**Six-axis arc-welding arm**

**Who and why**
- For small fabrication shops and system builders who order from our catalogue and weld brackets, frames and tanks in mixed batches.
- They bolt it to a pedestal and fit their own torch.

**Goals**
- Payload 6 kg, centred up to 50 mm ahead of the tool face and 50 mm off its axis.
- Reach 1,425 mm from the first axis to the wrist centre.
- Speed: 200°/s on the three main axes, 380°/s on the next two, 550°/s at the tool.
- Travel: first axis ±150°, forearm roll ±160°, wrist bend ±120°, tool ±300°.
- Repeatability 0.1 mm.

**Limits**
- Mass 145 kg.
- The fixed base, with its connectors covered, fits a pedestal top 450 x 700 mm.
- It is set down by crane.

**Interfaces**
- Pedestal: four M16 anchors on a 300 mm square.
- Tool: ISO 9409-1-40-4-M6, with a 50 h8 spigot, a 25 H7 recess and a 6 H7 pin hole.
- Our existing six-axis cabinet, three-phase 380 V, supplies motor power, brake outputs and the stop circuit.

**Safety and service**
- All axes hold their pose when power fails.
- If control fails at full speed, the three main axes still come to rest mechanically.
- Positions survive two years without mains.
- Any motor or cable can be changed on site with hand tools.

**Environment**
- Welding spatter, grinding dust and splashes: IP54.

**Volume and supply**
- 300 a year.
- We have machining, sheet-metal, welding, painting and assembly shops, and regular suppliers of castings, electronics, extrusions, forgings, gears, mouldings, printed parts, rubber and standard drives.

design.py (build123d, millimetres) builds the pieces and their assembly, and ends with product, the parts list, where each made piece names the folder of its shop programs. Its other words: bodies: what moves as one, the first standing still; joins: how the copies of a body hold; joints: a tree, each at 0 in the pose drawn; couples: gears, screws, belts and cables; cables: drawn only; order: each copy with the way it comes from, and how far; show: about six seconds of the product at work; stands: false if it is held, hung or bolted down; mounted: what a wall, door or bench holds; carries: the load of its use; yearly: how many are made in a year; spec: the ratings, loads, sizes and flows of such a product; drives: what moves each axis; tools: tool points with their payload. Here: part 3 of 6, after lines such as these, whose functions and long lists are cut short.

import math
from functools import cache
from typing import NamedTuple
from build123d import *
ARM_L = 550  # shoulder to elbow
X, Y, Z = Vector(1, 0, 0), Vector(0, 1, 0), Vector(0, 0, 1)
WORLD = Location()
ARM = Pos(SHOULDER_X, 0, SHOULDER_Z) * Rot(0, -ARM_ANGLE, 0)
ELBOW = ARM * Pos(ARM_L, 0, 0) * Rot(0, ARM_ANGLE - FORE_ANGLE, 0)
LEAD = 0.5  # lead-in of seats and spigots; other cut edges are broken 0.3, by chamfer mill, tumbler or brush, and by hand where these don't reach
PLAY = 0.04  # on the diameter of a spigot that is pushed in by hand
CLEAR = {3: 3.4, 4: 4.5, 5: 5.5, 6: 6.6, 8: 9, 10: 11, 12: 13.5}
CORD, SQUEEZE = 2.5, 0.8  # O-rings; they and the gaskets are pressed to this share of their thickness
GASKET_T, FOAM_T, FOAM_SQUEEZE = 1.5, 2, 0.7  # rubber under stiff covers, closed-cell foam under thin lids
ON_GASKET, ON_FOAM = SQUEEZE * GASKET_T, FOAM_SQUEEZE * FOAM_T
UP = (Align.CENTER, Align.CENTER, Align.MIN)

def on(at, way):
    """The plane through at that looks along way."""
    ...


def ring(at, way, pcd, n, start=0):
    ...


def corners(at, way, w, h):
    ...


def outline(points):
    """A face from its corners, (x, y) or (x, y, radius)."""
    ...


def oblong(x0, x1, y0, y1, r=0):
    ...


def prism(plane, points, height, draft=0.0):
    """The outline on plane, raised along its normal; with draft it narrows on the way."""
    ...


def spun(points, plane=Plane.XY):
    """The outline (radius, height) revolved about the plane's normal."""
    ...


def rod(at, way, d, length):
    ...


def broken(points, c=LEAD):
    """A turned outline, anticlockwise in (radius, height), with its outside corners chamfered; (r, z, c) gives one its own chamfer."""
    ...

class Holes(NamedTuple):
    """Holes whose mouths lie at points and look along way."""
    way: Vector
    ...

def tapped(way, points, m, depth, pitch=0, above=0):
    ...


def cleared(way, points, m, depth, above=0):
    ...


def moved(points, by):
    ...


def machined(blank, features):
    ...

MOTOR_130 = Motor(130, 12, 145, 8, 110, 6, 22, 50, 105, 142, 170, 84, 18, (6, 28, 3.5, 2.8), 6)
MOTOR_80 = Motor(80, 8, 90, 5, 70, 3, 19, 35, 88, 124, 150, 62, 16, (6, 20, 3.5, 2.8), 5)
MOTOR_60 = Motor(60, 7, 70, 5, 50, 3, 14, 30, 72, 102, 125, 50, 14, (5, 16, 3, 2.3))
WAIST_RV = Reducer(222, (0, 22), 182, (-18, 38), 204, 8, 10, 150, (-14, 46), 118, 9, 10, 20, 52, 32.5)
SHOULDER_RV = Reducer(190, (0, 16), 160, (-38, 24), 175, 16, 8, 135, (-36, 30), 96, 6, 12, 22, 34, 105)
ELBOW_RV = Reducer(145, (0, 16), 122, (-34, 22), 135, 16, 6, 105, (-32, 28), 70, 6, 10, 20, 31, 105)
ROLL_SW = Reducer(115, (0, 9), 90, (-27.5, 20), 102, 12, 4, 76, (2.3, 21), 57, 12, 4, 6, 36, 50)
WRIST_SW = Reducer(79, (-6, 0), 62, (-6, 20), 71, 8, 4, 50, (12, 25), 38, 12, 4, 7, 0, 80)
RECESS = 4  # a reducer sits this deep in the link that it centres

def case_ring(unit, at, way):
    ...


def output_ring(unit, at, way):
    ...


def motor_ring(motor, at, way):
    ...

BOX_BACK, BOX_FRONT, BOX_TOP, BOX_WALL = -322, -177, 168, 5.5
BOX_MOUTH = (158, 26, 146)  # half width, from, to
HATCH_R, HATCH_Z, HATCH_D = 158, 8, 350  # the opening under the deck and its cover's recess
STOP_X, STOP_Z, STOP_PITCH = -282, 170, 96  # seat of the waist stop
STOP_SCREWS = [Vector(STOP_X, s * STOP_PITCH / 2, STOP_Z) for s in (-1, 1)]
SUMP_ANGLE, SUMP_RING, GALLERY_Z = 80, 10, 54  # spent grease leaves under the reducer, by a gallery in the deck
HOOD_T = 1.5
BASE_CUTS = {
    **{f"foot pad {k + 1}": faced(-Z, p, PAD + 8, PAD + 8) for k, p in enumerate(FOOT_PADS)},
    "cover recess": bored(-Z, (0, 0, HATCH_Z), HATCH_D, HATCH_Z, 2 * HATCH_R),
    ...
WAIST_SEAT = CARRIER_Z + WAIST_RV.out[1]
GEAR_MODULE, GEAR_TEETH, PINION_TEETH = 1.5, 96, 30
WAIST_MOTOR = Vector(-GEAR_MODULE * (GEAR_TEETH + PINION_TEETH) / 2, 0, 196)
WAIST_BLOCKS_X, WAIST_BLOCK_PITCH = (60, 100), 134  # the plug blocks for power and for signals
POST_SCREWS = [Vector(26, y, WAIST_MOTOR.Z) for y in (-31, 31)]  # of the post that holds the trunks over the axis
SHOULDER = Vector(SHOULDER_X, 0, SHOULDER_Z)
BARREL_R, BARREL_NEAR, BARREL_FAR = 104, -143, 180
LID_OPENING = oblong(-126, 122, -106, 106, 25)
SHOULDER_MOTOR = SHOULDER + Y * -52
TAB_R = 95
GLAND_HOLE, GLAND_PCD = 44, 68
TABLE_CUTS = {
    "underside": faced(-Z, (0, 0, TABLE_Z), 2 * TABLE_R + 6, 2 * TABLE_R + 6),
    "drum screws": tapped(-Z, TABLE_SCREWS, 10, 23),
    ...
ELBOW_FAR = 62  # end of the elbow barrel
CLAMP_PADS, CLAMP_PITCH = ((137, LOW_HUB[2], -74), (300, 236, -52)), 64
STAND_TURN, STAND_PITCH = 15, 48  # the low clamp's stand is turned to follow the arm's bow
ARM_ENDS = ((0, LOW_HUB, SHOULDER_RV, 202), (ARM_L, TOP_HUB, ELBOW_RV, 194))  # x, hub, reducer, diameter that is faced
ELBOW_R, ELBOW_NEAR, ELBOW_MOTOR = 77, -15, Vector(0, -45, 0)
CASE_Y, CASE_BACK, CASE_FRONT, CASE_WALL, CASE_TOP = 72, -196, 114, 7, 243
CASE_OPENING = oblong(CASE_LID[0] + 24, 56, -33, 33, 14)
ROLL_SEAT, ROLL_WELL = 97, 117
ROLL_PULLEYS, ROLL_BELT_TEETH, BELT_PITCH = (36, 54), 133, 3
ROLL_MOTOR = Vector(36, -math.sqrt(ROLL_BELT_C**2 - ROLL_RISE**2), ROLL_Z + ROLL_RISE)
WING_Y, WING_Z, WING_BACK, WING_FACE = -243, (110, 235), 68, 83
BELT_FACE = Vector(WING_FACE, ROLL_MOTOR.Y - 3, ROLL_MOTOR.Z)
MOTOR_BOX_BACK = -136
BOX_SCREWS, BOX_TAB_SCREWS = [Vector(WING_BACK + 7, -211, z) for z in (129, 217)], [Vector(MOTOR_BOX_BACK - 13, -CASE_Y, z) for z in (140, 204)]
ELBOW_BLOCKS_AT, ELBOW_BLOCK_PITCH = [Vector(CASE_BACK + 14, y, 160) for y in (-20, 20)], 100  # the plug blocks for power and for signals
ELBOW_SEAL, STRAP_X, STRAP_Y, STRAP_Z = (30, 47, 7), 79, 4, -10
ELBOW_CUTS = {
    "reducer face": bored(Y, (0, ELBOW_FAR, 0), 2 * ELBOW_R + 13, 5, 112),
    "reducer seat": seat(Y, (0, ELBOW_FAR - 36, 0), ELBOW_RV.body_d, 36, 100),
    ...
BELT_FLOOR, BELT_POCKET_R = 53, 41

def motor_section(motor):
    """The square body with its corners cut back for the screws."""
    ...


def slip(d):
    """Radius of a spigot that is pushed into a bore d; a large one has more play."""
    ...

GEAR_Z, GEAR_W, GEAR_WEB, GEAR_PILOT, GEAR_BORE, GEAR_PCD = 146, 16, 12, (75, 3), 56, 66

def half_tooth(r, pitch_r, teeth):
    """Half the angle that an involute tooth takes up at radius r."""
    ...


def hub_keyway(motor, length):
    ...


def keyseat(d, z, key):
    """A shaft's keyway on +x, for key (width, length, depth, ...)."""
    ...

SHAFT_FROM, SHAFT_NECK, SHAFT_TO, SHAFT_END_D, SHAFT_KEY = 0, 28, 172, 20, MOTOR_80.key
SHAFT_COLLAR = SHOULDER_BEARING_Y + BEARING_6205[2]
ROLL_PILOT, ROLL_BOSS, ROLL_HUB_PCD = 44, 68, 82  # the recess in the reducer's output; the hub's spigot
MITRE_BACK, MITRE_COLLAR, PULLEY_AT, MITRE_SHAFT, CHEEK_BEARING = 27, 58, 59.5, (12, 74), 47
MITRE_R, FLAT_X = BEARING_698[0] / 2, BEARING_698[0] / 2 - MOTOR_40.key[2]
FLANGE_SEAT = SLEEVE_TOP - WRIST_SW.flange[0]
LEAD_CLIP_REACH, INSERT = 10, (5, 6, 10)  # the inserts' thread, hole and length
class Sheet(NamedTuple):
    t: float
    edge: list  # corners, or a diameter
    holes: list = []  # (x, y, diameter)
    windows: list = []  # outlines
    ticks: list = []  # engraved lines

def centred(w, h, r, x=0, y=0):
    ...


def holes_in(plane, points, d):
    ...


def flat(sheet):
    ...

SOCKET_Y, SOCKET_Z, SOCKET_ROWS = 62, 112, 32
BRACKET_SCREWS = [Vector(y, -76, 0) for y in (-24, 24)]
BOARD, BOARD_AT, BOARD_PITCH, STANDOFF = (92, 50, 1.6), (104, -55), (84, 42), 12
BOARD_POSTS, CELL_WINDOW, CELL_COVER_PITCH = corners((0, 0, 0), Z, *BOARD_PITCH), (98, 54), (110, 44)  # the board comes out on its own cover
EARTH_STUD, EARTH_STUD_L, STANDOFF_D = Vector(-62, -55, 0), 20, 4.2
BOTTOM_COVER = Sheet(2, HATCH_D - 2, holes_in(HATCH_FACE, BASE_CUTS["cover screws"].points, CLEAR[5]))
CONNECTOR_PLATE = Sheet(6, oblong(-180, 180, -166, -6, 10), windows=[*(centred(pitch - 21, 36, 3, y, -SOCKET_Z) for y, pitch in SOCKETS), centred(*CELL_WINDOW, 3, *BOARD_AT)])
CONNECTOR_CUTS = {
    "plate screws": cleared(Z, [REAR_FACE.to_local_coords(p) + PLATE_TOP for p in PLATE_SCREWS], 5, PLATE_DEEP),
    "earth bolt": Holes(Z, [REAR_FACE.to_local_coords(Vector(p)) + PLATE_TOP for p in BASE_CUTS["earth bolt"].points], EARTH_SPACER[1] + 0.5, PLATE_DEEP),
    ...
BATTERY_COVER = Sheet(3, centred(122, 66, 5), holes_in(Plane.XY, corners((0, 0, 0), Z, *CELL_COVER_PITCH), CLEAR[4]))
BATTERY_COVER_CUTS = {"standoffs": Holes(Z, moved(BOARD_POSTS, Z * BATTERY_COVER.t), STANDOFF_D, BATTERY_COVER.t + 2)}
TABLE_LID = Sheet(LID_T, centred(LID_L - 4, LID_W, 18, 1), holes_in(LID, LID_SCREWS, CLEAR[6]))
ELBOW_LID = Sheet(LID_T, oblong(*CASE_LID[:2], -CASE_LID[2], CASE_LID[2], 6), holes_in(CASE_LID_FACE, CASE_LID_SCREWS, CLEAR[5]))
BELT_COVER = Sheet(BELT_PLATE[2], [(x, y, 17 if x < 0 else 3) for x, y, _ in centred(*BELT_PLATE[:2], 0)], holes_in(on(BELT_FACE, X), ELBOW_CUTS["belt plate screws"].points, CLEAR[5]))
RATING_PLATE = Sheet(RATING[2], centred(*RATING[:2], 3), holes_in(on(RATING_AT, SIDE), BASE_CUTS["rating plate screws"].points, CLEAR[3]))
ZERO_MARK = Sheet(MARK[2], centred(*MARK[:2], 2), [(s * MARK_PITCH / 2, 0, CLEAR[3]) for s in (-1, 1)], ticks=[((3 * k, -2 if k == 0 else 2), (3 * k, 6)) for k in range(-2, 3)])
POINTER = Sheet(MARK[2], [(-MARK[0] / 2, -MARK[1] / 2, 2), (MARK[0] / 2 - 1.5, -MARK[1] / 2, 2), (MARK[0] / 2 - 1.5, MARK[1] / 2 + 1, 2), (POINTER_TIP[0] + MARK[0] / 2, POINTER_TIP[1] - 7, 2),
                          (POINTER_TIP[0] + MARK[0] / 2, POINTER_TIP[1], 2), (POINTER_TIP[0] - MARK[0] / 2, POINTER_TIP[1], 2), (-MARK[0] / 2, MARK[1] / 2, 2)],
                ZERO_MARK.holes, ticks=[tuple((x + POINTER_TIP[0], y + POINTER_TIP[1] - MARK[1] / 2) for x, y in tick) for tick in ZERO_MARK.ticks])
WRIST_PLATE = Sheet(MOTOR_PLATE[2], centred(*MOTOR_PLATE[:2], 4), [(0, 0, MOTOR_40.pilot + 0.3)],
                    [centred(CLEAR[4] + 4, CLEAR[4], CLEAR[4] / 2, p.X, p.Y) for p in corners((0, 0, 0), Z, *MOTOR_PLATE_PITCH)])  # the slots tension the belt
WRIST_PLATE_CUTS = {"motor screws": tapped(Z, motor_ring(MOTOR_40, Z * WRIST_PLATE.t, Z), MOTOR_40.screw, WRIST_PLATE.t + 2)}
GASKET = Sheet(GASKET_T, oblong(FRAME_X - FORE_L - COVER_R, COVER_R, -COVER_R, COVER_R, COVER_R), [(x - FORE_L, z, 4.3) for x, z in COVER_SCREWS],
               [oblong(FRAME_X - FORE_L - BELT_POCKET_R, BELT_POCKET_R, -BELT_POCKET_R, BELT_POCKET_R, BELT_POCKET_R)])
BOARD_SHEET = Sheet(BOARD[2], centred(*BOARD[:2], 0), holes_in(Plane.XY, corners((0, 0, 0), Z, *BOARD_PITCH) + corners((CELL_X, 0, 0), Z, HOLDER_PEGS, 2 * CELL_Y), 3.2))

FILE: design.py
def make_connector_plate():
    return machined(flat(CONNECTOR_PLATE), CONNECTOR_CUTS)


def make_battery_cover():
    return machined(flat(BATTERY_COVER), BATTERY_COVER_CUTS)


def make_turntable_lid():
    return flat(TABLE_LID)


def make_elbow_lid():
    return flat(ELBOW_LID)


def make_belt_cover():
    return flat(BELT_COVER)


def make_rating_plate():
    return flat(RATING_PLATE)


def make_zero_mark():
    return flat(ZERO_MARK)


def make_shoulder_pointer():
    return flat(POINTER)


def make_motor_plate():
    return machined(flat(WRIST_PLATE), WRIST_PLATE_CUTS)


def make_cover_gasket():
    return flat(GASKET)


def make_battery_board():
    return flat(BOARD_SHEET)


# ---------------------------------------------------------------- waist stop
# The drive's peak torque puts 5.2 kN on the nose, which it bears. A hit at full speed, reach and load brings 565 J, rotor and gear counted, and the drive pushes on with 130 J. The soft nose tapers,
# so it bends along its whole length: before it would leave the lug's path it takes 730 J at yield stress and 1,030 J as it hardens, at 35 kN. The stop and its screws are then renewed
STOP_BAR, STOP_T, STOP_PAD = (30, STOP_PITCH + 32), 20, (20, 14, 2)
STOP_NOSE = (-187 - STOP_X, 34, 14)  # its reach, and its width at the root and at the tip
STOP_HALF = [(-STOP_BAR[0] / 2, STOP_BAR[1] / 2, 4), (STOP_BAR[0] / 2, STOP_BAR[1] / 2, 4), (STOP_BAR[0] / 2, STOP_NOSE[1] / 2, 6), (STOP_NOSE[0], STOP_NOSE[2] / 2, 1)]
STOP = Sheet(STOP_T, [*[(x, -y, r) for x, y, r in STOP_HALF], *STOP_HALF[::-1]])
PAD_SHEET = Sheet(STOP_PAD[2], centred(*STOP_PAD[:2], 1))
GUARD_AT, GUARD_SPACER = -262, (5.3, 10, 20)  # the guard stands on two spacers: bore, outside, length
STOP_CUTS = {
    "screws": cleared(Z, moved(STOP_SCREWS, Vector(-STOP_X, 0, STOP_T - STOP_Z)), 12, STOP_T + 2),
    "guard screws": tapped(Z, [(0, y, STOP_T) for y in (-28, 28)], 5, 10),
}


def make_waist_stop():
    return machined(flat(STOP), STOP_CUTS)


def make_stop_pad():
    return flat(PAD_SHEET)


# ---------------------------------------------------------------- gaskets of the rooms that hold plugs, cells and the roll belt
def disc(d):
    return centred(d, d, d / 2)


def foam_under(lid, opening):
    return lid._replace(t=FOAM_T, windows=[opening])


BOTTOM_GASKET = foam_under(BOTTOM_COVER._replace(edge=disc(BOTTOM_COVER.edge)), disc(2 * HATCH_R))
TABLE_GASKET, ELBOW_GASKET = foam_under(TABLE_LID, LID_OPENING), foam_under(ELBOW_LID, CASE_OPENING)
BELT_GASKET = foam_under(BELT_COVER, centred(*ELBOW_CUTS["belt pocket"][2:5], ROLL_MOTOR.Y - BELT_FACE.Y))
PLATE_GASKET = Sheet(GASKET_T, CONNECTOR_PLATE.edge, [(p.X, p.Y, CONNECTOR_CUTS[name].d) for name in ("plate screws", "earth bolt") for p in CONNECTOR_CUTS[name].points],
                     [oblong(-BOX_MOUTH[0], BOX_MOUTH[0], -BOX_MOUTH[2], -BOX_MOUTH[1], 14)])
BATTERY_GASKET = BATTERY_COVER._replace(t=GASKET_T, windows=[centred(*CELL_WINDOW, 3)])
COLLAR_LEAD = (-MOTOR_130.square / 2 - 2.5, 22, 5)  # the encoder's lead is laid into a notch in the window's edge
COLLAR_NOTCH = [(COLLAR_LEAD[0] + u * COLLAR_LEAD[2] / 2, COLLAR_LEAD[1] + v * COLLAR_LEAD[2] / 2, r) for u, v, r in ((1, 1, 0.5), (-1, 1, 2.4), (-1, -1, 2.4), (1, -1, 0.5))]
MOTOR_COLLAR = Sheet(GASKET_T, disc(2 * TAB_R + 10), holes_in(Plane.XY, ring((0, 0, 0), Z, 2 * TAB_R, 4), CLEAR[5]),
                     [[*motor_section(MOTOR_130)[:5], *COLLAR_NOTCH, *motor_section(MOTOR_130)[5:]]])  # it shuts the louvres off from the turntable


def make_bottom_gasket():
    return flat(BOTTOM_GASKET)


def make_turntable_gasket():
    return flat(TABLE_GASKET)


def make_elbow_gasket():
    return flat(ELBOW_GASKET)


def make_belt_gasket():
    return flat(BELT_GASKET)


def make_plate_gasket():
    return flat(PLATE_GASKET)


def make_battery_gasket():
    return flat(BATTERY_GASKET)


def make_motor_collar():
    return flat(MOTOR_COLLAR)


# ---------------------------------------------------------------- bent sheet: the base lies on z = 0 and the walls rise
BEND_R = 1.5
KNEE = BEND_R + HOOD_T


class Wall(NamedTuple):
    """A wall bent up from the edge start to end, which runs anticlockwise round the base. Its corners and holes are (along the edge, height over the base's underside)."""
    start: tuple
    end: tuple
    top: list
    holes: list = []

    @property
    def length(self):
        return math.dist(self.start, self.end)

    @property
    def plane(self):
        along = (Vector(self.end) - Vector(self.start)).normalized()
        return Plane(origin=Vector(self.start) + along.cross(Z) * BEND_R, x_dir=along, z_dir=along.cross(Z))

    def solids(self):
        across = Plane(origin=self.start, x_dir=self.plane.z_dir, z_dir=-self.plane.x_dir)
        knee = Solid.extrude(across * outline([(0, 0), (KNEE, 0, KNEE), (KNEE, KNEE), (BEND_R, KNEE), (BEND_R, HOOD_T, BEND_R), (0, HOOD_T)]), self.plane.x_dir * self.length)
        return [knee, *(self.plane * flat(Sheet(HOOD_T, [(0, KNEE), (self.length, KNEE), *self.top], self.holes))).solids()]


def square_wall(start, end, height, holes=(), r=2):
    return Wall(start, end, [(math.dist(start, end), height, r), (0, height, r)], list(holes))


def folded(base, walls):
    with BuildPart() as piece:
        add(flat(base))
        for wall in walls:
            add(wall.solids())
    return piece.part


HOOD_OUT, HOOD_Y, HOOD_LIP, HOOD_CHEEK, HOOD_LAP = 122, 180, 35, (30, 82), 19  # the cheek's lower edge: length and depth

HOOD = Sheet(HOOD_T, [(-HOOD_LAP, -165, 3), (2, -165), (2, -HOOD_Y + 3), (4, -HOOD_Y + 3), (4, -HOOD_Y), (HOOD_OUT - 3, -HOOD_Y), (HOOD_OUT - 3, -HOOD_Y + 3), (HOOD_OUT, -HOOD_Y + 3), (HOOD_OUT, HOOD_Y - 3), (HOOD_OUT - 3, HOOD_Y - 3),
                      (HOOD_OUT - 3, HOOD_Y), (4, HOOD_Y), (4, HOOD_Y - 3), (2, HOOD_Y - 3), (2, 165), (-HOOD_LAP, 165, 3)], [(BOX_BACK - p[0], p[1], CLEAR[5]) for p in BASE_CUTS["hood screws"].points])
CHEEK_L, HOOD_HEEL = HOOD_OUT - 7, 3.5  # the cheeks' heels bear on the base when a hand leans on the hood
HOOD_WALLS = [
    square_wall((HOOD_OUT, -HOOD_Y + 3), (HOOD_OUT, HOOD_Y - 3), HOOD_LIP),
    Wall((4, -HOOD_Y), (HOOD_OUT - 3, -HOOD_Y), [(CHEEK_L, HOOD_LIP, 3), (HOOD_CHEEK[0], HOOD_CHEEK[1], 3), (-HOOD_HEEL, HOOD_CHEEK[1], 3), (-HOOD_HEEL, 24), (0, 20)]),
    Wall((HOOD_OUT - 3, HOOD_Y), (4, HOOD_Y), [(CHEEK_L, 20), (CHEEK_L + HOOD_HEEL, 24), (CHEEK_L + HOOD_HEEL, HOOD_CHEEK[1], 3), (CHEEK_L - HOOD_CHEEK[0], HOOD_CHEEK[1], 3), (0, HOOD_LIP, 3)]),
]
GUARD_X, GUARD_Y, GUARD_H, GUARD_GAP = 35, 70, STOP_T + GUARD_SPACER[2] + HOOD_T - 1, 26  # the nose bends aside in the gap
GUARD = Sheet(HOOD_T, centred(2 * GUARD_X, 2 * GUARD_Y, 0), [(GUARD_AT - STOP_X, p[1], CLEAR[5]) for p in STOP_CUTS["guard screws"].points])
GUARD_WALLS = [
    square_wall((GUARD_X, -GUARD_Y), (GUARD_X, GUARD_Y), GUARD_H),
    Wall((-GUARD_X, GUARD_Y), (-GUARD_X, -GUARD_Y), [(2 * GUARD_Y, GUARD_H, 2), (GUARD_Y + GUARD_GAP, GUARD_H, 2), (GUARD_Y + GUARD_GAP, 19, 2), (GUARD_Y - GUARD_GAP, 19, 2), (GUARD_Y - GUARD_GAP, GUARD_H, 2), (0, GUARD_H, 2)]),
]
MOTOR_BOX_FACE = on((0, WING_Y - 1, (WING_Z[0] + WING_Z[1]) / 2), Y)
MOTOR_BOX_H, MOTOR_BOX_DEPTH, MOTOR_BOX_LIP, MOTOR_BOX_TAB = 58, -CASE_Y - WING_Y + 1, 42, 23  # half height inside the bends
_back, _front, _h, _low = MOTOR_BOX_BACK + KNEE, WING_BACK - KNEE, MOTOR_BOX_H, MOTOR_BOX_H + KNEE
MOTOR_BOX = Sheet(HOOD_T, [(_back + 2, -_h), (_front - 4, -_h), (_front - 4, 2 - _h), (_front, 2 - _h), (_front, _low), (_back, _low), (_back, 2 - _h), (_back + 2, 2 - _h)])
BOX_FLOOR = Sheet(HOOD_T, [(_back - BEND_R, HOOD_T, BEND_R), (_front - 4, HOOD_T), (_front - 4, MOTOR_BOX_DEPTH - 1, 2), (_back - BEND_R, MOTOR_BOX_DEPTH - 1)])  # welded in
BOX_NUTS = [MOTOR_BOX_FACE.to_local_coords(p) for p in BOX_SCREWS]
MOTOR_BOX_WALLS = [
    square_wall((_front, 2 - _h), (_front, _low), MOTOR_BOX_LIP, [(p.Y + _h - 2, p.Z, 5.4) for p in BOX_NUTS]),
    square_wall((_back, _low), (_back, 2 - _h), MOTOR_BOX_DEPTH - KNEE, r=0),
    square_wall((_back + 2, -_h), (_front - 4, -_h), MOTOR_BOX_DEPTH - 1),
]
BOX_FOOT = square_wall((MOTOR_BOX_WALLS[1].length, MOTOR_BOX_DEPTH - KNEE), (0, MOTOR_BOX_DEPTH - KNEE), MOTOR_BOX_TAB,  # bent outward from the rear wall and screwed to the housing
                       [(_h - 2 + p.Y, MOTOR_BOX_BACK + HOOD_T - p.X, CLEAR[5]) for p in map(MOTOR_BOX_FACE.to_local_coords, BOX_TAB_SCREWS)])

SHELF_Z, SHELF_Y, CLIP_OUT, CLIP_REACH = 94, 40, 50, 14.5  # the trunks are clipped to a shelf on the connector plate and come out with it
TRUNK_BRACKET = Sheet(HOOD_T, [(-SHELF_Y, 66, 3), (SHELF_Y, 66, 3), (SHELF_Y, SHELF_Z - KNEE), (-SHELF_Y, SHELF_Z - KNEE)], [(p.X, -p.Y, CLEAR[5]) for p in BRACKET_SCREWS])
SHELF_HALF = [(SHELF_Y, 24, 0), (SOCKET_Y + 6, CLIP_OUT - 10, 3), (SOCKET_Y + 6, CLIP_OUT + 7, 3)]
SHELF = Wall((SHELF_Y, SHELF_Z - KNEE), (-SHELF_Y, SHELF_Z - KNEE), [(SHELF_Y + s * y, out, r) for s in (1, -1) for y, out, r in SHELF_HALF[::s]],
             [(SHELF_Y + s * (SOCKET_Y - CLIP_REACH), CLIP_OUT, CLEAR[5]) for s in (-1, 1)])


def make_trunk_bracket():
    return folded(TRUNK_BRACKET, [SHELF])


def make_connector_hood():
    return folded(HOOD, HOOD_WALLS)


def make_stop_guard():
    return folded(GUARD, GUARD_WALLS)


def make_motor_box_floor():
    return flat(BOX_FLOOR)


def make_motor_box():
    with BuildPart() as box:
        add(folded(MOTOR_BOX, MOTOR_BOX_WALLS))
        add([MOTOR_BOX_WALLS[1].plane * solid for solid in BOX_FOOT.solids()])
    return box.part


# ---------------------------------------------------------------- braces of bent strip that hold the harness
BRACE_T, BRACE_R = 3, 4


class Brace(NamedTuple):
    """A strip that is bent across its width. Each leg is a sheet that starts at x = 0, the first on z = 0; a positive bend folds up."""
    legs: tuple
    bends: tuple
    width: float  # at the bends

    def length(self, k):
        return max(p[0] for p in self.legs[k].edge)

    def hinge(self, k):
        """The axis of bend k, seen from the leg before it."""
        return Axis((self.length(k), 0, BRACE_T + BRACE_R if self.bends[k] > 0 else -BRACE_R), -Y if self.bends[k] > 0 else Y)

    def frame(self, k):
        """Where leg k lies."""
        if k == 0:
            return Location()
        centre = self.hinge(k - 1).position
        return self.frame(k - 1) * Pos(centre) * Rot(0, -self.bends[k - 1], 0) * Pos(0, 0, -centre.Z)


def braced(brace):
    with BuildPart() as piece:
        add([brace.frame(k) * flat(leg) for k, leg in enumerate(brace.legs)])
        for k, angle in enumerate(brace.bends):
            section = on((brace.length(k), 0, 0), X) * outline(oblong(-brace.width / 2, brace.width / 2, 0, BRACE_T))
            add(brace.frame(k) * Solid.revolve(section, abs(angle), brace.hinge(k)))
    return piece.part


def leg(half, holes=()):
    """A leg from the corners on its +y side, in the order of x."""
    return Sheet(BRACE_T, [*[(x, -y, r) for x, y, r in half], *half[::-1]], [(x, s * y, CLEAR[5]) for x, y in holes for s in (-1, 1)])


# The post leans from the drum's pad over the waist's axis, where two clips end the trunks' twisting length. Its foot is notched round the tube.
POST_TOE, POST_W, POST_LEAN, POST_CLIPS, TRUNK_Y = 18, 44, 12, 18, 9
POST = Brace((leg([(11, 9, 9), (0, 23, 2), (0, 39, 3), (16, 39, 3), (16, POST_W / 2, 2), (19, POST_W / 2, 0)], [(POST_SCREWS[1].X - POST_TOE, POST_SCREWS[1].Y)]),
              leg([(0, POST_W / 2, 0), (158, POST_W / 2, 0)]),
              leg([(0, POST_W / 2, 0), (4, POST_W / 2, 4), (11, 32, 4), (27, 32, 4)], [(POST_CLIPS, TRUNK_Y + CLIP_REACH)])), (90 + POST_LEAN, -POST_LEAN), POST_W)
# The stand lifts the low clamp off the lower arm and tilts it toward the shoulder's loop.
STAND_W, STAND_TILT, STAND_TOE, STAND_CLAMP = 80, 18, 8, 14
STAND = Brace((leg([(0, STAND_W / 2, 4), (22, STAND_W / 2, 0)], [(STAND_TOE, STAND_PITCH / 2)]),
               leg([(0, STAND_W / 2, 0), (20, STAND_W / 2, 0)]),
               leg([(0, STAND_W / 2, 0), (25, STAND_W / 2, 4)], [(STAND_CLAMP, CLAMP_PITCH / 2)])), (90, STAND_TILT - 90), STAND_W)


def make_trunk_post():
    return braced(POST)


def make_clamp_stand():
    return braced(STAND)


# ---------------------------------------------------------------- bought pieces, to their catalogue sizes
HEADS = {"ISO4762": {3: (5.5, 3, 2.5), 4: (7, 4, 3), 5: (8.5, 5, 4), 6: (10, 6, 5), 8: (13, 8, 6), 10: (16, 10, 8), 12: (18, 12, 10)},
         "ISO7380": {3: (5.7, 1.65, 2), 4: (7.6, 2.2, 2.5), 5: (9.5, 2.75, 3), 6: (10.5, 3.3, 4)}}  # head, its height, key
WASHERS = {4: (4.3, 9, 0.8), 5: (5.3, 10, 1), 10: (10.5, 20, 2), 12: (13, 24, 2.5)}  # ISO 7089: bore, outside, thickness
SERRATED = {5: (5.3, 10, 0.6), 6: (6.4, 11, 0.7)}  # DIN 6798 A, as they are pressed flat
LOCK_NUTS = {4: (7, 3.2, 5), 5: (8, 4.7, 6.2)}  # ISO 10511: flats, the hexagon's height, the whole height


def hexagon(flats, z, height):
    return prism(Plane.XY.offset(z), [tuple(p)[:2] for p in ring((0, 0, 0), Z, flats / math.cos(math.radians(30)), 6)], height)


def make_washer(bore, outside, t):
    return spun(oblong(bore / 2, outside / 2, 0, t))


def make_serrated_washer(bore, outside, t):
    with BuildPart() as washer:
        add(make_washer(bore, outside, t))
        with PolarLocations(outside / 2, 12):
            Box(2, 0.4, 2 * t, mode=Mode.SUBTRACT)
    return washer.part


def make_lock_nut(m):
    flats, body, height = LOCK_NUTS[m]
    with BuildPart() as nut:
        add(hexagon(flats, 0, body))
        add(spun([(0, body), (0.47 * flats, body), (0.4 * flats, height), (0, height)]))
        Hole(m / 2, 14)
    return nut.part


def fastener_size(name):
    """Standard, thread and, of a screw, its length."""
    standard, size = name.split()
    m, _, length = size[1:].partition("x")
    return standard, int(m), int(length or 0)


@cache
def make_fastener(name):
    standard, m, length = fastener_size(name)
    return make_screw(standard, m, length) if length else make_washer(*WASHERS[m]) if standard == "ISO7089" else make_lock_nut(m)


def make_screw(standard, m, length):
    shank = [(0, -length), (m / 2 - min(0.12 * m, 0.6), -length), (m / 2, min(0.12 * m, 0.6) - length), (m / 2, 0)]
    with BuildPart() as screw:
        if standard == "ISO4026":
            add(spun([*shank, (0, 0)]))
            add(hexagon(m / 2, -0.45 * length, length), mode=Mode.SUBTRACT)
        else:
            head, height, key = HEADS[standard][m]
            crown = [(head / 2, 0.9 * height), (0.45 * head, height)] if standard == "ISO4762" else [(head / 2, 0.15 * height), (0.43 * head, 0.55 * height), (0.25 * head, height)]
            add(spun([*shank, (head / 2, 0), *crown, (0, height)]))
            add(hexagon(key, 0.45 * height, height), mode=Mode.SUBTRACT)
    return screw.part


def power_socket(motor):
    return Vector(motor.square / 2 + motor.socket / 2, 0, -0.58 * motor.stator)


def encoder_socket(motor):
    return Vector(motor.cap / 2 + motor.socket / 2, 0, -(motor.brake + motor.length) / 2)


def motor_holes(motor):
    """The flange's clearance holes, seen from behind."""
    return cleared(-Z, motor_ring(motor, Z * -motor.flange, Z), motor.screw, motor.flange)


def shaft_thread(motor):
    return Holes(Z, [(0, 0, motor.shaft_l)], motor.end_thread, 2.5 * motor.end_thread)


def make_motor_stator(motor):
    half, at = motor.square / 2, power_socket(motor)
    with BuildPart() as stator:
        add(prism(Plane.XY.offset(-motor.flange), centred(motor.square, motor.square, motor.square / 7.5), motor.flange))
        add(prism(Plane.XY.offset(-motor.stator), motor_section(motor), motor.stator - motor.flange))
        add(spun(broken([(0, 0), (slip(motor.pilot), 0, 0), (slip(motor.pilot), motor.pilot_h), (0, motor.pilot_h)])))
        with Locations(at - X * 0.5):
            Box(motor.socket + 1, 1.5 * motor.socket, 1.5 * motor.socket)
        add(spun([(0, 8 - motor.stator), (0.56 * half + 0.5, 8 - motor.stator), (0.56 * half + 0.5, -motor.flange - 6), (0, -motor.flange - 6)]), mode=Mode.SUBTRACT)
        Hole(motor.shaft * 0.65 + 0.1, 2 * motor.length)
        for p in motor_holes(motor).points:
            add(rod(p, Z, CLEAR[motor.screw], motor.flange), mode=Mode.SUBTRACT)
    return stator.part


def make_motor_rotor(motor):
    r, journal, core, shoulder = motor.shaft / 2, motor.shaft * 0.65, 0.28 * motor.square, motor.pilot_h + 4
    tail = 8 - motor.length
    with BuildPart() as rotor:
        add(spun(broken([(0, tail), (journal, tail), (journal, 9 - motor.stator), (core, 9 - motor.stator), (core, -motor.flange - 7), (journal, -motor.flange - 7), (journal, shoulder), (r, shoulder), (r, motor.shaft_l), (0, motor.shaft_l)], 0.3)))
        if motor.key[0]:
            add(keyseat(motor.shaft, key_at(motor), motor.key).solids(), mode=Mode.SUBTRACT)
        else:
            add(prism(Plane.XY.offset(shoulder + 1), oblong(r - motor.key[2], r + 1, -r, r), motor.shaft_l), mode=Mode.SUBTRACT)
        if motor.end_thread:
            add(rod((0, 0, motor.shaft_l), -Z, motor.end_thread, shaft_thread(motor).depth), mode=Mode.SUBTRACT)
    return rotor.part


def key_at(motor):
    return motor.shaft_l - 3 - motor.key[1] / 2


def make_motor_brake(motor):
    with BuildPart() as brake:
        add(prism(Plane.XY.offset(-motor.brake), motor_section(motor), motor.brake - motor.stator))
        chamfer(brake.edges().group_by(Axis.Z)[-1], 0.5)
        Hole(motor.shaft * 0.65 + 0.1, 2 * motor.length)
    return brake.part


def make_motor_encoder(motor):
    with BuildPart() as encoder:
        add(spun([(0, -motor.length), (motor.cap / 2, -motor.length, 3), (motor.cap / 2, -motor.brake), (0, -motor.brake)]))
        with Locations(encoder_socket(motor) - X * 2):
            Box(motor.socket + 4, 1.2 * motor.socket, 0.6 * (motor.length - motor.brake))
        add(rod((0, 0, 7 - motor.length), Z, 1.3 * motor.shaft + 1, motor.length), mode=Mode.SUBTRACT)
    return encoder.part


def o_ring_groove(r, z, cord, radial):
    """Room for a ring that is squeezed by a fifth, in a round face at r or a flat one at z."""
    deep, half = 0.8 * cord, 0.68 * cord
    return spun(oblong(r - deep, r + 1, z - half, z + half) if radial else oblong(r - half, r + half, z - deep, z + deep))


def make_o_ring(bore, cord):
    with BuildPart() as o_ring:
        Torus((bore + cord) / 2, cord / 2)
    return o_ring.part


PILOT_RING_Z = -8  # the O-ring on a cycloidal reducer's pilot, from its seat


def pilot_ring(unit):
    return unit.body_d - 1.6 * CORD


def face_ring(unit):
    return unit.out_d - 12


def make_reducer_case(unit, pilot_z=PILOT_RING_Z):
    inner, body, flange = unit.out_d / 2 + 0.45, slip(unit.body_d), slip(unit.flange_d)
    (z0, z1), (f0, f1) = unit.body, unit.flange
    with BuildPart() as case:
        add(spun(broken([(0, z0), (body, z0), (body, z1), (0, z1)], 0.8)))
        add(spun(broken(oblong(0, flange, f0, f1, LEAD))))
        for p in case_ring(unit, (0, 0, f0), Z):
            add(rod(p, Z, CLEAR[unit.screw], f1 - f0), mode=Mode.SUBTRACT)
        if unit in (ROLL_SW, WRIST_SW):  # strain wave units are closed at the input's side
            add(rod((0, 0, unit.out[0] - 0.3), Z, 2 * inner, z1), mode=Mode.SUBTRACT)
            add(rod((0, 0, z0), Z, unit.bore or WAVE_HUB + 0.6, z1 - z0), mode=Mode.SUBTRACT)
        else:
            add(rod((0, 0, z0), Z, 2 * inner, z1 - z0), mode=Mode.SUBTRACT)
            add(o_ring_groove(body, pilot_z, CORD, True), mode=Mode.SUBTRACT)
    return case.part


def output_threads(unit):
    return Holes(Z, output_ring(unit, (0, 0, unit.out[1]), Z), unit.out_screw, unit.thread)


# The gaps by which grease passes a cycloidal reducer's gears are drawn as three holes (circle, first angle, diameter)
GREASE_WAYS = {WAIST_RV: (WAIST_RV.out_pcd, -SUMP_ANGLE, 8), SHOULDER_RV: (SHOULDER_RV.bore, 0, 6), ELBOW_RV: (ELBOW_RV.bore, 0, 6)}


def make_reducer_output(unit):
    z0, z1 = unit.out
    with BuildPart() as output:
        add(spun(broken(oblong(unit.bore / 2, slip(unit.out_d), z0, z1, LEAD))))
        for p in output_threads(unit).points:
            add(rod(p, -Z, unit.out_screw, unit.thread), mode=Mode.SUBTRACT)
        if unit is ROLL_SW:
            add(rod((0, 0, z1), -Z, ROLL_PILOT, RECESS), mode=Mode.SUBTRACT)
        elif unit is not WRIST_SW:
            add(o_ring_groove((face_ring(unit) + CORD) / 2, z1, CORD, False), mode=Mode.SUBTRACT)
        if unit is WAIST_RV:
            add(rod((0, 0, z0), Z, GEAR_PILOT[0] + 1, 22), mode=Mode.SUBTRACT)
        if unit in GREASE_WAYS:
            pcd, start, d = GREASE_WAYS[unit]
            add([rod(p, Z, d, z1 - z0) for p in ring((0, 0, z0), Z, pcd, 3, start)], mode=Mode.SUBTRACT)
    return output.part


WAVE_HUB, ROLL_INPUT = 16, (35, 42, 29, -33.5, 22, 35.5)  # shaft, end, bore, from, to, bolt circle
WAIST_INPUT_THREADS = Holes(Z, ring((0, 0, GEAR_PILOT[1]), Z, GEAR_PCD, 6), 5, 9)
ROLL_INPUT_THREADS = Holes(-Z, ring((0, 0, ROLL_INPUT[3]), Z, ROLL_INPUT[5], 6), 3, 4.5)


def make_waist_input():
    with BuildPart() as sleeve:
        add(spun(broken(oblong(GEAR_BORE / 2, slip(GEAR_PILOT[0]), WAIST_SEAT - WAIST_RV.out[0] - 21 - GEAR_Z, GEAR_PILOT[1], LEAD))))
        for p in WAIST_INPUT_THREADS.points:
            add(rod(p, -Z, 5, WAIST_INPUT_THREADS.depth), mode=Mode.SUBTRACT)
    return sleeve.part


def make_input_gear(d, length, bore, deep, key, screw):
    """A cycloidal reducer's input gear, bored and keyed at z = 0; its teeth lie inside the unit."""
    with BuildPart() as gear:
        add(spun(broken([(bore / 2, 0), (d / 2, 0, 1), (d / 2, length), (CLEAR[screw] / 2, length), (CLEAR[screw] / 2, deep), (bore / 2, deep)])))
        add(prism(Plane.XY, oblong(0, bore / 2 + key[3], -key[0] / 2, key[0] / 2), deep), mode=Mode.SUBTRACT)
    return gear.part


def make_roll_input():
    shaft, end, bore, z0, z1, _ = ROLL_INPUT
    with BuildPart() as part:
        add(spun(broken([(bore / 2, z0), (slip(end), z0), (slip(end), ROLL_SW.body[0] - 0.4), (shaft / 2, ROLL_SW.body[0] - 0.4), (shaft / 2, z1), (bore / 2, z1)], 0.3)))
        for p in ROLL_INPUT_THREADS.points:
            add(rod(p, Z, 3, ROLL_INPUT_THREADS.depth), mode=Mode.SUBTRACT)
    return part.part


# The bend's reducer is the kind with an input shaft: two ball bearings take the belt's pull, and a lip seal keeps the grease from the belt.
BEARING_6800, BEND_SEAL = (10, 19, 5), (10, 19, 4)
BEND_SEAL_Z, BEND_BEARINGS_Z = WRIST_SW.body[0] + LEAD, (-1, WRIST_SW.out[0])


def make_bend_case():
    with BuildPart() as case:
        add(make_reducer_case(WRIST_SW))
        add(rod((0, 0, BEND_BEARINGS_Z[0] + BEARING_6800[2]), -Z, BEARING_6800[1], 12), mode=Mode.SUBTRACT)
    return case.part


def make_wrist_output(bore, deep):
    with BuildPart() as output:
        add(make_reducer_output(WRIST_SW))
        add(rod((0, 0, WRIST_SW.out[0]), Z, bore, deep), mode=Mode.SUBTRACT)
    return output.part


def make_bend_input():
    collar, end, r, hub = BELT_FLOOR - PULLEY_AT, BELT_FLOOR - PULLEY_AT - 19, BEARING_6800[0] / 2, WAVE_HUB / 2
    low, high, top = BEND_BEARINGS_Z[0] + BEARING_6800[2], BEND_BEARINGS_Z[1], BEND_BEARINGS_Z[1] + BEARING_6800[2]
    with BuildPart() as part:
        add(spun(broken([(0, end), (MITRE_R, end), (MITRE_R, collar), (r, collar), (r, low), (r + 1, low, 0), (r + 1, low + 0.5), (hub, low + 0.5), (hub, high - 0.5), (r + 1, high - 0.5), (r + 1, high, 0),
                         (r, high), (r, top), (0, top)], 0.3)))
        add(prism(Plane.XY.offset(collar - 1), oblong(FLAT_X, 5, -5, 5), -30), mode=Mode.SUBTRACT)
    return part.part


WAVE_TOP = WRIST_SW.out[0] - 0.5


def make_flange_input():
    """The wave generator; an end screw clamps it against its shaft's collar."""
    z0 = PULLEY_AT - FLANGE_SEAT
    with BuildPart() as part:
        add(spun(broken(oblong(CLEAR[4] / 2, WAVE_HUB / 2, z0, WAVE_TOP, 0.3))))
        add(rod((0, 0, z0), Z, 2 * MITRE_R, 15) - prism(Plane.XY.offset(z0 + 1.5), oblong(FLAT_X + PLAY / 2, 5, -5, 5), 15), mode=Mode.SUBTRACT)
    return part.part


PULLEY_HUB, PULLEY_RIM, PULLEY_FACE, BELT_W = 7.5, 1.2, 10.3, 9  # HTD 3M
PULLEY_L, BELT_AT = PULLEY_HUB + 2 * PULLEY_RIM + PULLEY_FACE, PULLEY_HUB + PULLEY_RIM + PULLEY_FACE / 2
BELT_BACK, BELT_LAND, BELT_TOOTH = 0.8, 0.38, [(0.35, 1.15), (0.65, 0.94), (0.88, 0.55), (1.1, 0)]
HUB_SIDE, FAR_SIDE = PULLEY_HUB, PULLEY_L - PULLEY_RIM  # each pulley has one flange, and its mate the other: the belts slide on from the side


def pitch_radius(teeth):
    return teeth * BELT_PITCH / (2 * math.pi)


def pulley_wheel(teeth, flange):
    r = pitch_radius(teeth) - BELT_LAND
    groove = [(0, -1.1), (-0.9, -0.9), (-1.28, -0.35), (-1.28, 0.35), (-0.9, 0.9), (0, 1.1)]
    rim = [Vector(r + depth, 0).rotate(Axis.Z, 360 * k / teeth + math.degrees(u / r)) for k in range(teeth) for depth, u in groove]
    with BuildPart() as wheel:
        add(prism(Plane.XY.offset(PULLEY_HUB + PULLEY_RIM), [(p.X, p.Y) for p in rim], PULLEY_FACE))
        with Locations((0, 0, flange)):
            Cylinder(r + 2, PULLEY_RIM, align=UP)
    return wheel.part


def make_pulley(teeth, hub, motor, flange):
    with BuildPart() as pulley:
        add(pulley_wheel(teeth, flange))
        Cylinder(hub / 2, PULLEY_HUB + PULLEY_RIM, align=UP)
        Hole(motor.shaft / 2, 2 * PULLEY_L)
        if motor.key[0]:
            add(hub_keyway(motor, PULLEY_L), mode=Mode.SUBTRACT)
        add(rod((0, 0, PULLEY_HUB / 2), Y if motor.key[0] else X, 4, hub), mode=Mode.SUBTRACT)
    return pulley.part


ROLL_PULLEY_X = ROLL_MOTOR.X + MOTOR_60.pilot_h + 4
ROLL_PULLEY_SEAT, ROLL_PULLEY_GRIP = ROLL_SEAT + ROLL_INPUT[3] - ROLL_PULLEY_X, 12


def make_roll_pulley():
    with BuildPart() as pulley:
        add(pulley_wheel(ROLL_PULLEYS[1], FAR_SIDE))
        add(rod((0, 0, ROLL_PULLEY_SEAT - ROLL_PULLEY_GRIP), Z, 48, ROLL_PULLEY_GRIP + 2))  # the hub, whose rear face takes the screws' heads
        add(rod((0, 0, ROLL_PULLEY_SEAT), Z, ROLL_INPUT[1], 3), mode=Mode.SUBTRACT)
        Hole(ROLL_INPUT[2] / 2, 2 * PULLEY_L)
        with PolarLocations(ROLL_INPUT[5] / 2, 6):
            Hole(CLEAR[3] / 2, 2 * PULLEY_L)
    return pulley.part


def belt_lean(n1, n2, c):
    return math.asin((pitch_radius(n1) - pitch_radius(n2)) / c)


def make_belt(n1, n2, c, teeth):
    r1, r2, a = pitch_radius(n1), pitch_radius(n2), belt_lean(n1, n2, c)
    run, wrap = c * math.cos(a), r2 * (math.pi - 2 * a)

    def spot(s, h):
        """The point s along the loop, clockwise from the top of the first pulley, and h outside the pitch line."""
        if s < run:
            return (r1 + h) * math.sin(a) + s * math.cos(a), (r1 + h) * math.cos(a) - s * math.sin(a)
        if s < run + wrap:
            t = math.pi / 2 - a - (s - run) / r2
            return c + (r2 + h) * math.cos(t), (r2 + h) * math.sin(t)
        if s < 2 * run + wrap:
            s -= run + wrap
            return c + (r2 + h) * math.sin(a) - s * math.cos(a), -(r2 + h) * math.cos(a) - s * math.sin(a)
        t = a - math.pi / 2 - (s - 2 * run - wrap) / r1
        return (r1 + h) * math.cos(t), (r1 + h) * math.sin(t)

    half = [(u, -BELT_LAND - depth) for u, depth in BELT_TOOTH]
    inside = [spot((k + 0.5) * BELT_PITCH + u, h) for k in range(teeth) for u, h in [(-u, h) for u, h in half[::-1]] + half]
    ends = [spot(s, BELT_BACK) for s in (0, run, run + wrap, 2 * run + wrap)]
    with BuildPart() as belt:
        with BuildLine() as back:
            Line(ends[0], ends[1])
            ThreePointArc(ends[1], (c + r2 + BELT_BACK, 0), ends[2])
            Line(ends[2], ends[3])
            ThreePointArc(ends[3], (-r1 - BELT_BACK, 0), ends[0])
        extrude(Face(back.wire(), [Wire.make_polygon(inside)]), amount=BELT_W / 2, dir=(0, 0, 1), both=True)
    return belt.part


MITRE_TEETH, MITRE_MODULE, MITRE_FACE, MITRE_SCREW_Z = 20, 1.5, 6, 22.5


def make_mitre_gear():
    """Origin at the cone's apex."""
    r = MITRE_TEETH * MITRE_MODULE / 2
    cone = r * math.sqrt(2)
    toe, root = 1 - MITRE_FACE / cone, 1.25 * MITRE_MODULE / math.sqrt(2)
    flank = [(cone + f * MITRE_MODULE, half_tooth(cone + f * MITRE_MODULE, cone, MITRE_TEETH * math.sqrt(2))) for f in (-1.6, -0.8, -0.3, 0.3, 0.7, 1)]
    heel = [Vector(0, 0, 2 * r) + Vector(1, 0, -1).normalized() * d * math.cos(a) + Y * s * d * math.sin(a) for s in (1, -1) for d, a in flank[::s]]
    tooth = Solid.make_loft([Wire.make_polygon([p * f for p in heel]) for f in (toe + 0.002, 0.998)], ruled=True)
    with BuildPart() as gear:
        add(spun([(MITRE_R, (r + root) * toe + 0.3), ((r - root) * toe - 0.6, (r + root) * toe + 0.6), ((r - root) * toe, (r + root) * toe), (r - root, r + root), (11.5, 2 * r - 11.5), (10, 2 * r - 11.5), (10, MITRE_BACK - 1), (5.5, MITRE_BACK - 1), (5.5, MITRE_BACK), (MITRE_R, MITRE_BACK)]))
        with PolarLocations(0, MITRE_TEETH):
            add(tooth)
        add(rod((0, 0, MITRE_SCREW_Z), X, 4, 12), mode=Mode.SUBTRACT)
    return gear.part


def make_bearing_ring(size, outer):
    bore, d, width = size
    race = bore / 2 + 0.159 * (d - bore)
    return spun(broken(oblong(race + 0.05, d / 2, 0, width, 0.3) if outer else oblong(bore / 2, race, 0, width, 0.3)))


def make_floating_ring(size, outer):
    """Only its balls hold the outer ring along the axis. They are drawn as one ring, on the inner one"""
    bore, d, width = size
    with BuildPart() as bearing:
        add(make_bearing_ring(size, outer))
        with Locations((0, 0, width / 2)):
            Torus((bore + d) / 4, width / 4 + outer * PLAY / 2, mode=Mode.SUBTRACT if outer else Mode.ADD)
    return bearing.part


def make_roller_ring(size, outer):
    """A ring of a crossed roller bearing. The rollers are drawn as one ring, on the inner one"""
    bore, d, width = size
    r, half = (bore + d) / 4, width / 4
    with BuildPart() as bearing:
        add(spun(broken(oblong(r + 0.5, d / 2, 0, width, LEAD) if outer else oblong(bore / 2, r - 0.5, 0, width, LEAD))))
        reach = half + outer * PLAY
        add(spun([(r - reach, width / 2), (r, width / 2 - reach), (r + reach, width / 2), (r, width / 2 + reach)]), mode=Mode.SUBTRACT if outer else Mode.ADD)
    return bearing.part


def make_shaft_seal(d, outside, w):
    r, h = d / 2, (outside - d) / 2
    case = [(0.93, 0), (1, 0.1), (1, 0.9), (0.93, 1), (0.76, 1), (0.72, 0.95), (0.72, 0.28)]
    lip = [(0.3, 0.28), (0.25, 0.42), (0.38, 0.6), (0.38, 0.85), (0.3, 0.95), (0.23, 0.95), (0, 0.72), (0.205, 0.28), (0.22, 0)]
    return spun([(r + a * h, b * w) for a, b in case] + [(r + a * w, b * w) for a, b in lip])


def make_circlip(groove, width, lug, t):
    """Sprung into its groove; width and lug reach outward, or if negative inward."""
    r = groove / 2
    with BuildPart() as clip:
        with BuildSketch():
            Circle(max(r, r + width))
            with Locations((r + lug / 2 - 1, 0)):
                Rectangle(abs(lug), 14)
            Circle(max(r, r + lug), mode=Mode.INTERSECT)
            add(Face(Wire.make_circle(min(r, r + width))) - outline(oblong(r + lug, r, -7, 7)) if lug < 0 else Face(Wire.make_circle(r)), mode=Mode.SUBTRACT)
            Rectangle(groove, 5, align=(Align.MIN, Align.CENTER), mode=Mode.SUBTRACT)
            with Locations((r + lug / 2 - 1, -4.8), (r + lug / 2 - 1, 4.8)):
                Circle(1, mode=Mode.SUBTRACT)
        extrude(amount=t)
    return clip.part


def make_key(key):
    with BuildPart() as part:
        with BuildSketch():
            SlotOverall(key[1], key[0])
        extrude(amount=key[0])
        chamfer(part.faces().sort_by(Axis.Z)[0].edges() + part.faces().sort_by(Axis.Z)[-1].edges(), 0.3)
    return part.part


def make_dowel():
    return spun(broken(oblong(0, 5, 0, 24, 1)))


def make_eye_bolt():
    with BuildPart() as eye:
        add(spun([(0, -20.5), (5, -20.5), (6, -19.5), (6, 0), (15, 0), (15, 4.5), (3.4, 10), (0, 10)]))
        with Locations(Location((0, 0, 26), (90, 0, 0))):
            Torus(21, 6)
    return eye.part


GALLERY_PLUG = Holes(Z, [(0, 0, 0)], 12, 10, pitch=1.5)  # DIN 906; its taper thread is drawn plain, at the major diameter


def make_gallery_plug():
    d, length = GALLERY_PLUG.d, GALLERY_PLUG.depth
    with BuildPart() as plug:
        add(rod((0, 0, 0), -Z, d, length))
        chamfer(plug.edges().filter_by(GeomType.CIRCLE), 0.6 * GALLERY_PLUG.pitch)
        add(hexagon(d / 2, -length / 2, length), mode=Mode.SUBTRACT)
    return plug.part


def make_screw_plug():
    with BuildPart() as plug:
        add(spun(broken([(0, -8), (5, -8), (5, 0), (7, 0, 0), (7, 3), (0, 3)])))
        add(hexagon(5, -2, 5), mode=Mode.SUBTRACT)
    return plug.part


def make_grease_nipple():
    with BuildPart() as nipple:
        add(spun([(0, -5.5), (4.4, -5.5), (5, -4.9), (5, 0), (3, 0), (3, 3), (2.45, 4.4), (2.45, 5.8), (3.25, 6.8), (3.25, 7.9), (1.6, 10.5), (0, 10.5)]))
        with BuildSketch():
            RegularPolygon(5.5, 6, major_radius=False, rotation=30)
        extrude(amount=3)
        add(rod((0, 0, -5.5), Z, 2.5, 8.5), mode=Mode.SUBTRACT)
    return nipple.part


def make_buffer(stop):
    r, stud = stop.d / 2, stop.stud / 2
    return spun([(0, -4 * stud), (stud - 0.6, -4 * stud), (stud, 0.6 - 4 * stud), (stud, 0), (r, 0), (r, stop.length, 4), (0, stop.length)])


def make_clinch_nut():
    return spun([(2, -0.9), (2.7, -0.9), (2.7, 0), (3.95, 0), (3.95, 2), (2, 2)])


def make_insert():
    return spun(oblong(INSERT[0] / 2, INSERT[1] / 2, -INSERT[2], 0))


def make_standoff():
    return spun(oblong(1.5, STANDOFF_D / 2, 0, STANDOFF))


def make_earth_stud():
    return spun([(0, 0), (2.5, 0), (2.5, EARTH_STUD_L - 0.6), (1.9, EARTH_STUD_L), (0, EARTH_STUD_L)])


TERMINAL_T, TERMINAL_L, TERMINAL_D = 0.8, 17.8, 4.9


def make_ring_terminal():
    with BuildPart() as terminal:
        with BuildSketch():
            Circle(4.75)
            Rectangle(9, 3.6, align=(Align.MIN, Align.CENTER))
            Circle(WASHERS[5][0] / 2, mode=Mode.SUBTRACT)
        extrude(amount=TERMINAL_T)
        add(rod((7.3, 0, TERMINAL_D / 2 - 0.4), X, TERMINAL_D, TERMINAL_L - 7.3))
        add(rod((9.5, 0, TERMINAL_D / 2 - 0.4), X, 3.6, TERMINAL_L), mode=Mode.SUBTRACT)
    return terminal.part


class Clip(NamedTuple):
    """A nylon P-clip; it lies on z = 0, with its cable along y and its screw on +x."""
    d: float
    wall: float
    width: float
    reach: float
    screw: int

    @property
    def r(self):
        return self.d / 2 + self.wall

    @property
    def legs(self):
        return 2 * self.wall


TRUNK_CLIP, LEAD_CLIPS = Clip(13, 1.4, 12, CLIP_REACH, 5), [Clip(d, 1.2, 10, LEAD_CLIP_REACH, 4) for d in (6, 5)]


def make_clip(size):
    r, end, half = size.r, size.reach + size.width / 2, size.width / 2
    with BuildPart() as clip:
        add(prism(on((0, half, 0), -Y), [(-r, 0, r), (end, 0), (end, size.legs), (r, size.legs), (r, 2 * r, r), (-r, 2 * r, r)], size.width))
        add([rod((0, half, r), -Y, size.d, size.width), rod((size.reach, 0, 0), Z, WASHERS[size.screw][0], size.legs)], mode=Mode.SUBTRACT)
    return clip.part


SOCKET_FLANGE, SOCKET_INSERT = 4, 20


def socket_flange(pitch, t):
    return Sheet(t, centred(pitch + 10, 43, 4), holes_in(Plane.XY, corners((0, 0, 0), Z, pitch, SOCKET_ROWS), CLEAR[4]))


def make_socket_gasket(pitch):
    """It comes with the housing, and is drawn as it is pressed."""
    return flat(socket_flange(pitch, ON_GASKET)._replace(windows=[centred(pitch - 21, 36, 3)]))


def make_socket(pitch, columns, rows):
    with BuildPart() as socket:
        add(Pos(0, 0, ON_GASKET) * flat(socket_flange(pitch, SOCKET_FLANGE - ON_GASKET)))
        add(prism(Plane.XY.offset(ON_GASKET), centred(pitch - 10, 43, 5), 29 - ON_GASKET))
        add(prism(Plane.XY.offset(12), centred(pitch - 19, 35, 3), 20), mode=Mode.SUBTRACT)
        add(prism(Plane.XY.offset(-SOCKET_INSERT), centred(pitch - 27, 33, 2), SOCKET_INSERT + 26))
        with Locations((0, 0, 26)), GridLocations((pitch - 30) / columns, 30 / rows, columns, rows):
            Hole(1.25, 10)
    return socket.part


BLOCK_EAR, BLOCK_H, BLOCK_CLAMP = 7, 30, 20


class Block(NamedTuple):
    """A plug block on a trunk's end: side by side, the trunk's clamp and one keyed, latched plug for each lead, with its contacts in three rows."""
    poles: tuple  # of each plug; 0 is the clamp
    pitch: float
    screws: float
    hole: float

    @property
    def widths(self):
        return [n / 3 * self.pitch + 4 if n else BLOCK_CLAMP for n in self.poles]

    def seam(self, k):
        return sum(self.widths[:k]) - sum(self.widths) / 2

    def mouth(self, k):
        return Vector(0, (self.seam(k) + self.seam(k + 1)) / 2, BLOCK_H)


# Power and signals have blocks of their own. At the waist: waist, shoulder, trunk, and the arm's four motors; at the elbow: elbow, roll, flange, bend, trunk.
WAIST_POLES = (6, 6, 0, 6, 6, 6, 6), (9, 9, 0, 9, 9, 9, 9)
WAIST_BLOCKS = Block(WAIST_POLES[0], 6.35, WAIST_BLOCK_PITCH, CLEAR[4]), Block(WAIST_POLES[1], 4.2, WAIST_BLOCK_PITCH, CLEAR[4])
ELBOW_BLOCKS = Block((6, 6, 6, 6, 0), 6.35, ELBOW_BLOCK_PITCH, 4), Block((9, 9, 9, 9, 0), 4.2, ELBOW_BLOCK_PITCH, 4)


def make_plug_block(block):
    w = 3 * block.pitch + 7
    with BuildPart() as body:
        add(flat(Sheet(BLOCK_EAR, centred(w, block.screws + 10, 3), [(0, s * block.screws / 2, block.hole) for s in (-1, 1)])))
        add(prism(Plane.XY, centred(w, sum(block.widths), 1), BLOCK_H))
        with Locations([(0, block.seam(k), BLOCK_H) for k in range(1, len(block.poles))]):
            Box(w, 1, 16, mode=Mode.SUBTRACT)
    return body.part


CONDUIT_D, CONDUIT_BORE, GLAND_T, GLAND_L, GLAND_FLOOR = 42, 36, 5, 30, 10
TRUNKS, MOTOR_LEADS = ((-6, 12), (7.5, 10)), ((4.5, 8), (-5.5, 5))  # offset and diameter of the power and the signal cable
WRIST_LEADS = ((-4.5, 4, 6), (4.5, 4, 5), (-4.5, -4, 6), (4.5, -4, 5))  # y, z and diameter, in the roll tubes


def make_grommet(hole, leads):
    r = hole / 2
    with BuildPart() as grommet:
        add(spun(broken([(0, -9), (r + 0.1, -9, 1), (r + 0.1, 0), (r + 3, 0), (r + 3, 2.5, 1), (0, 2.5)])))
        for x, y, d in leads:
            add(rod((x, y, -9), Z, d, 12), mode=Mode.SUBTRACT)
    return grommet.part


def gland_flange(t):
    return Sheet(t, centred(62, 62, 6), holes_in(Plane.XY, ring((0, 0, 0), Z, GLAND_PCD, 4, 45), CLEAR[5]))


def make_gland_gasket():
    """It comes with the fitting, and is drawn as it is pressed."""
    return flat(gland_flange(ON_GASKET)._replace(windows=[disc(GLAND_HOLE)]))

def make_gland():
    """Its bore is the conduit's: the trunks' plugs, 17 x 26 at most, pass one behind the other."""
    with BuildPart() as gland:
        add(Pos(0, 0, ON_GASKET) * flat(gland_flange(GLAND_T - ON_GASKET)))
        add(spun([(0, -6), (GLAND_HOLE / 2 - 0.2, -6), (GLAND_HOLE / 2 - 0.2, ON_GASKET), (26, ON_GASKET), (26, GLAND_L, 3), (0, GLAND_L)]))
        add([rod((0, 0, GLAND_FLOOR - 2), Z, CONDUIT_D + 1, GLAND_L), rod((0, 0, -6), Z, CONDUIT_BORE, GLAND_L)], mode=Mode.SUBTRACT)
    return gland.part


def make_gland_insert():
    """It is slit to each bore and put over the trunks afterward. Its two ribs squeeze it on them, and the conduit's end holds its collar."""
    r = CONDUIT_BORE / 2
    ribs = [p for z in (-1, 4) for p in ((r, z - 2), (r + 1.2, z - 0.5), (r + 1.2, z + 0.5), (r, z + 2))]
    with BuildPart() as insert:
        add(spun([(0, -4), (r - 0.5, -4), *ribs, (r, GLAND_FLOOR - 2), (CONDUIT_D / 2, GLAND_FLOOR - 2), (CONDUIT_D / 2, GLAND_FLOOR, 0.5), (0, GLAND_FLOOR)]))
        for y, d in TRUNKS:
            add(rod((0, -y, -4), Z, d, GLAND_L), mode=Mode.SUBTRACT)
            with Locations((0, -y - math.copysign(10, y), 0)):
                Box(0.2, 20, GLAND_L, mode=Mode.SUBTRACT)
    return insert.part


CLAMP_FOOT, CLAMP_H = 6, 28


def make_conduit_clamp():
    with BuildPart() as clamp:
        add(flat(Sheet(CLAMP_FOOT, centred(18, CLAMP_PITCH + 14, 3), [(0, s * CLAMP_PITCH / 2, CLEAR[5]) for s in (-1, 1)])))
        add(prism(on((-9, 0, 0), X), [(-26, 0), (26, 0), (26, CLAMP_H + 26, 26), (-26, CLAMP_H + 26, 26)], 18))
        add(rod((-9, 0, CLAMP_H), X, CONDUIT_D + 1, 18), mode=Mode.SUBTRACT)
    return clamp.part


# ---------------------------------------------------------------- where the pieces stand
def place(frame, at, way, turn=0):
    return frame * Location(on(at, way)) * Rot(0, 0, turn)


def places(frame, holes, lift=0):
    return [place(frame, Vector(p) + holes.way * lift, holes.way) for p in holes.points]


def keyed(shaft, keyway):
    return place(shaft, keyway.at, keyway.way, 90)


def motor_key(rotor, motor):
    return keyed(rotor, keyseat(motor.shaft, key_at(motor), motor.key))


def belt_phases(n1, n2, c):
    """How far each pulley is turned from the line between them, so that its grooves take the belt's teeth."""
    a = belt_lean(n1, n2, c)
    top = math.pi / 2 - a
    phases = math.degrees(top + BELT_PITCH / 2 / pitch_radius(n1)), math.degrees(top + (c * math.cos(a) - BELT_PITCH / 2) / pitch_radius(n2))
    return [facing + math.remainder(phase - facing, 360 / n) for phase, n, facing in zip(phases, (n1, n2), (0, 180))]  # the set screws face each other


ORIGIN = Vector(0, 0, 0)
WAIST_UNIT, WAIST_WHEEL = place(WORLD, Z * WAIST_SEAT, -Z), Pos(0, 0, GEAR_Z)
WAIST_STATOR, WAIST_ROTOR = place(WORLD, WAIST_MOTOR, -Z, 90), place(WORLD, WAIST_MOTOR, -Z, -180 / PINION_TEETH)
WAIST_PINION = place(WAIST_ROTOR, Z * (MOTOR_130.shaft_l + 1), -Z)
WAIST_STOP = Pos(STOP_X, 0, STOP_Z)
STOP_GUARD = place(WAIST_STOP, (GUARD_AT - STOP_X, 0, STOP_T + GUARD_SPACER[2] + HOOD_T), -Z, 180)
NOSE_TAPER = math.degrees(math.atan2((STOP_NOSE[1] - STOP_NOSE[2]) / 2, STOP_NOSE[0] - STOP_BAR[0] / 2))

SHOULDER_UNIT, SHOULDER_OUTPUT = place(WORLD, SHOULDER + Y * BARREL_FAR, Y), place(ARM, Y * BARREL_FAR, Y)
SHOULDER_DRIVE, SHOULDER_SHAFT = place(WORLD, SHOULDER_MOTOR, Y, 180), place(WORLD, SHOULDER, Y, 180)
COUPLING = SHOULDER_DRIVE * Pos(0, 0, MOTOR_130.pilot_h + 4)
SHOULDER_INPUT, SHOULDER_GEAR = SHOULDER_SHAFT * Pos(0, 0, SHAFT_COLLAR + 6), (33, 49, SHAFT_END_D, 32, SHAFT_KEY, 6)

ELBOW_UNIT, ELBOW_OUTPUT = place(ELBOW, Y * ELBOW_FAR, Y), place(ARM, (ARM_L, ELBOW_FAR, 0), Y)
ELBOW_DRIVE = place(ELBOW, ELBOW_MOTOR, Y, 180)
ELBOW_INPUT, ELBOW_GEAR = ELBOW_DRIVE * Pos(0, 0, MOTOR_80.pilot_h + 4), (ELBOW_SEAL[0], 89, MOTOR_80.shaft, 29, MOTOR_80.key, 5)
INPUT_RING = (5.2, 9, 1)  # under the end screw's head: it keeps the grease from passing through the input gear to the motor
BUFFERS = [[at for k in (1, 2) for at in places(frame, cuts[f"buffer {k}"])] for frame, cuts in ((WORLD, TABLE_CUTS), (ELBOW, ELBOW_CUTS))]
PADS = [place(WAIST_STOP * Pos(STOP_NOSE[0], s * STOP_NOSE[2] / 2, STOP_T - STOP_PAD[1] / 2) * Rot(0, 0, -s * NOSE_TAPER), X * (-STOP_PAD[0] / 2 - 1), Y * s) for s in (-1, 1)]
HUB_RINGS = [place(ARM, (x, hub[1] + RECESS + SQUEEZE * CORD / 2, 0), Y) for x, hub, *_ in ARM_ENDS]
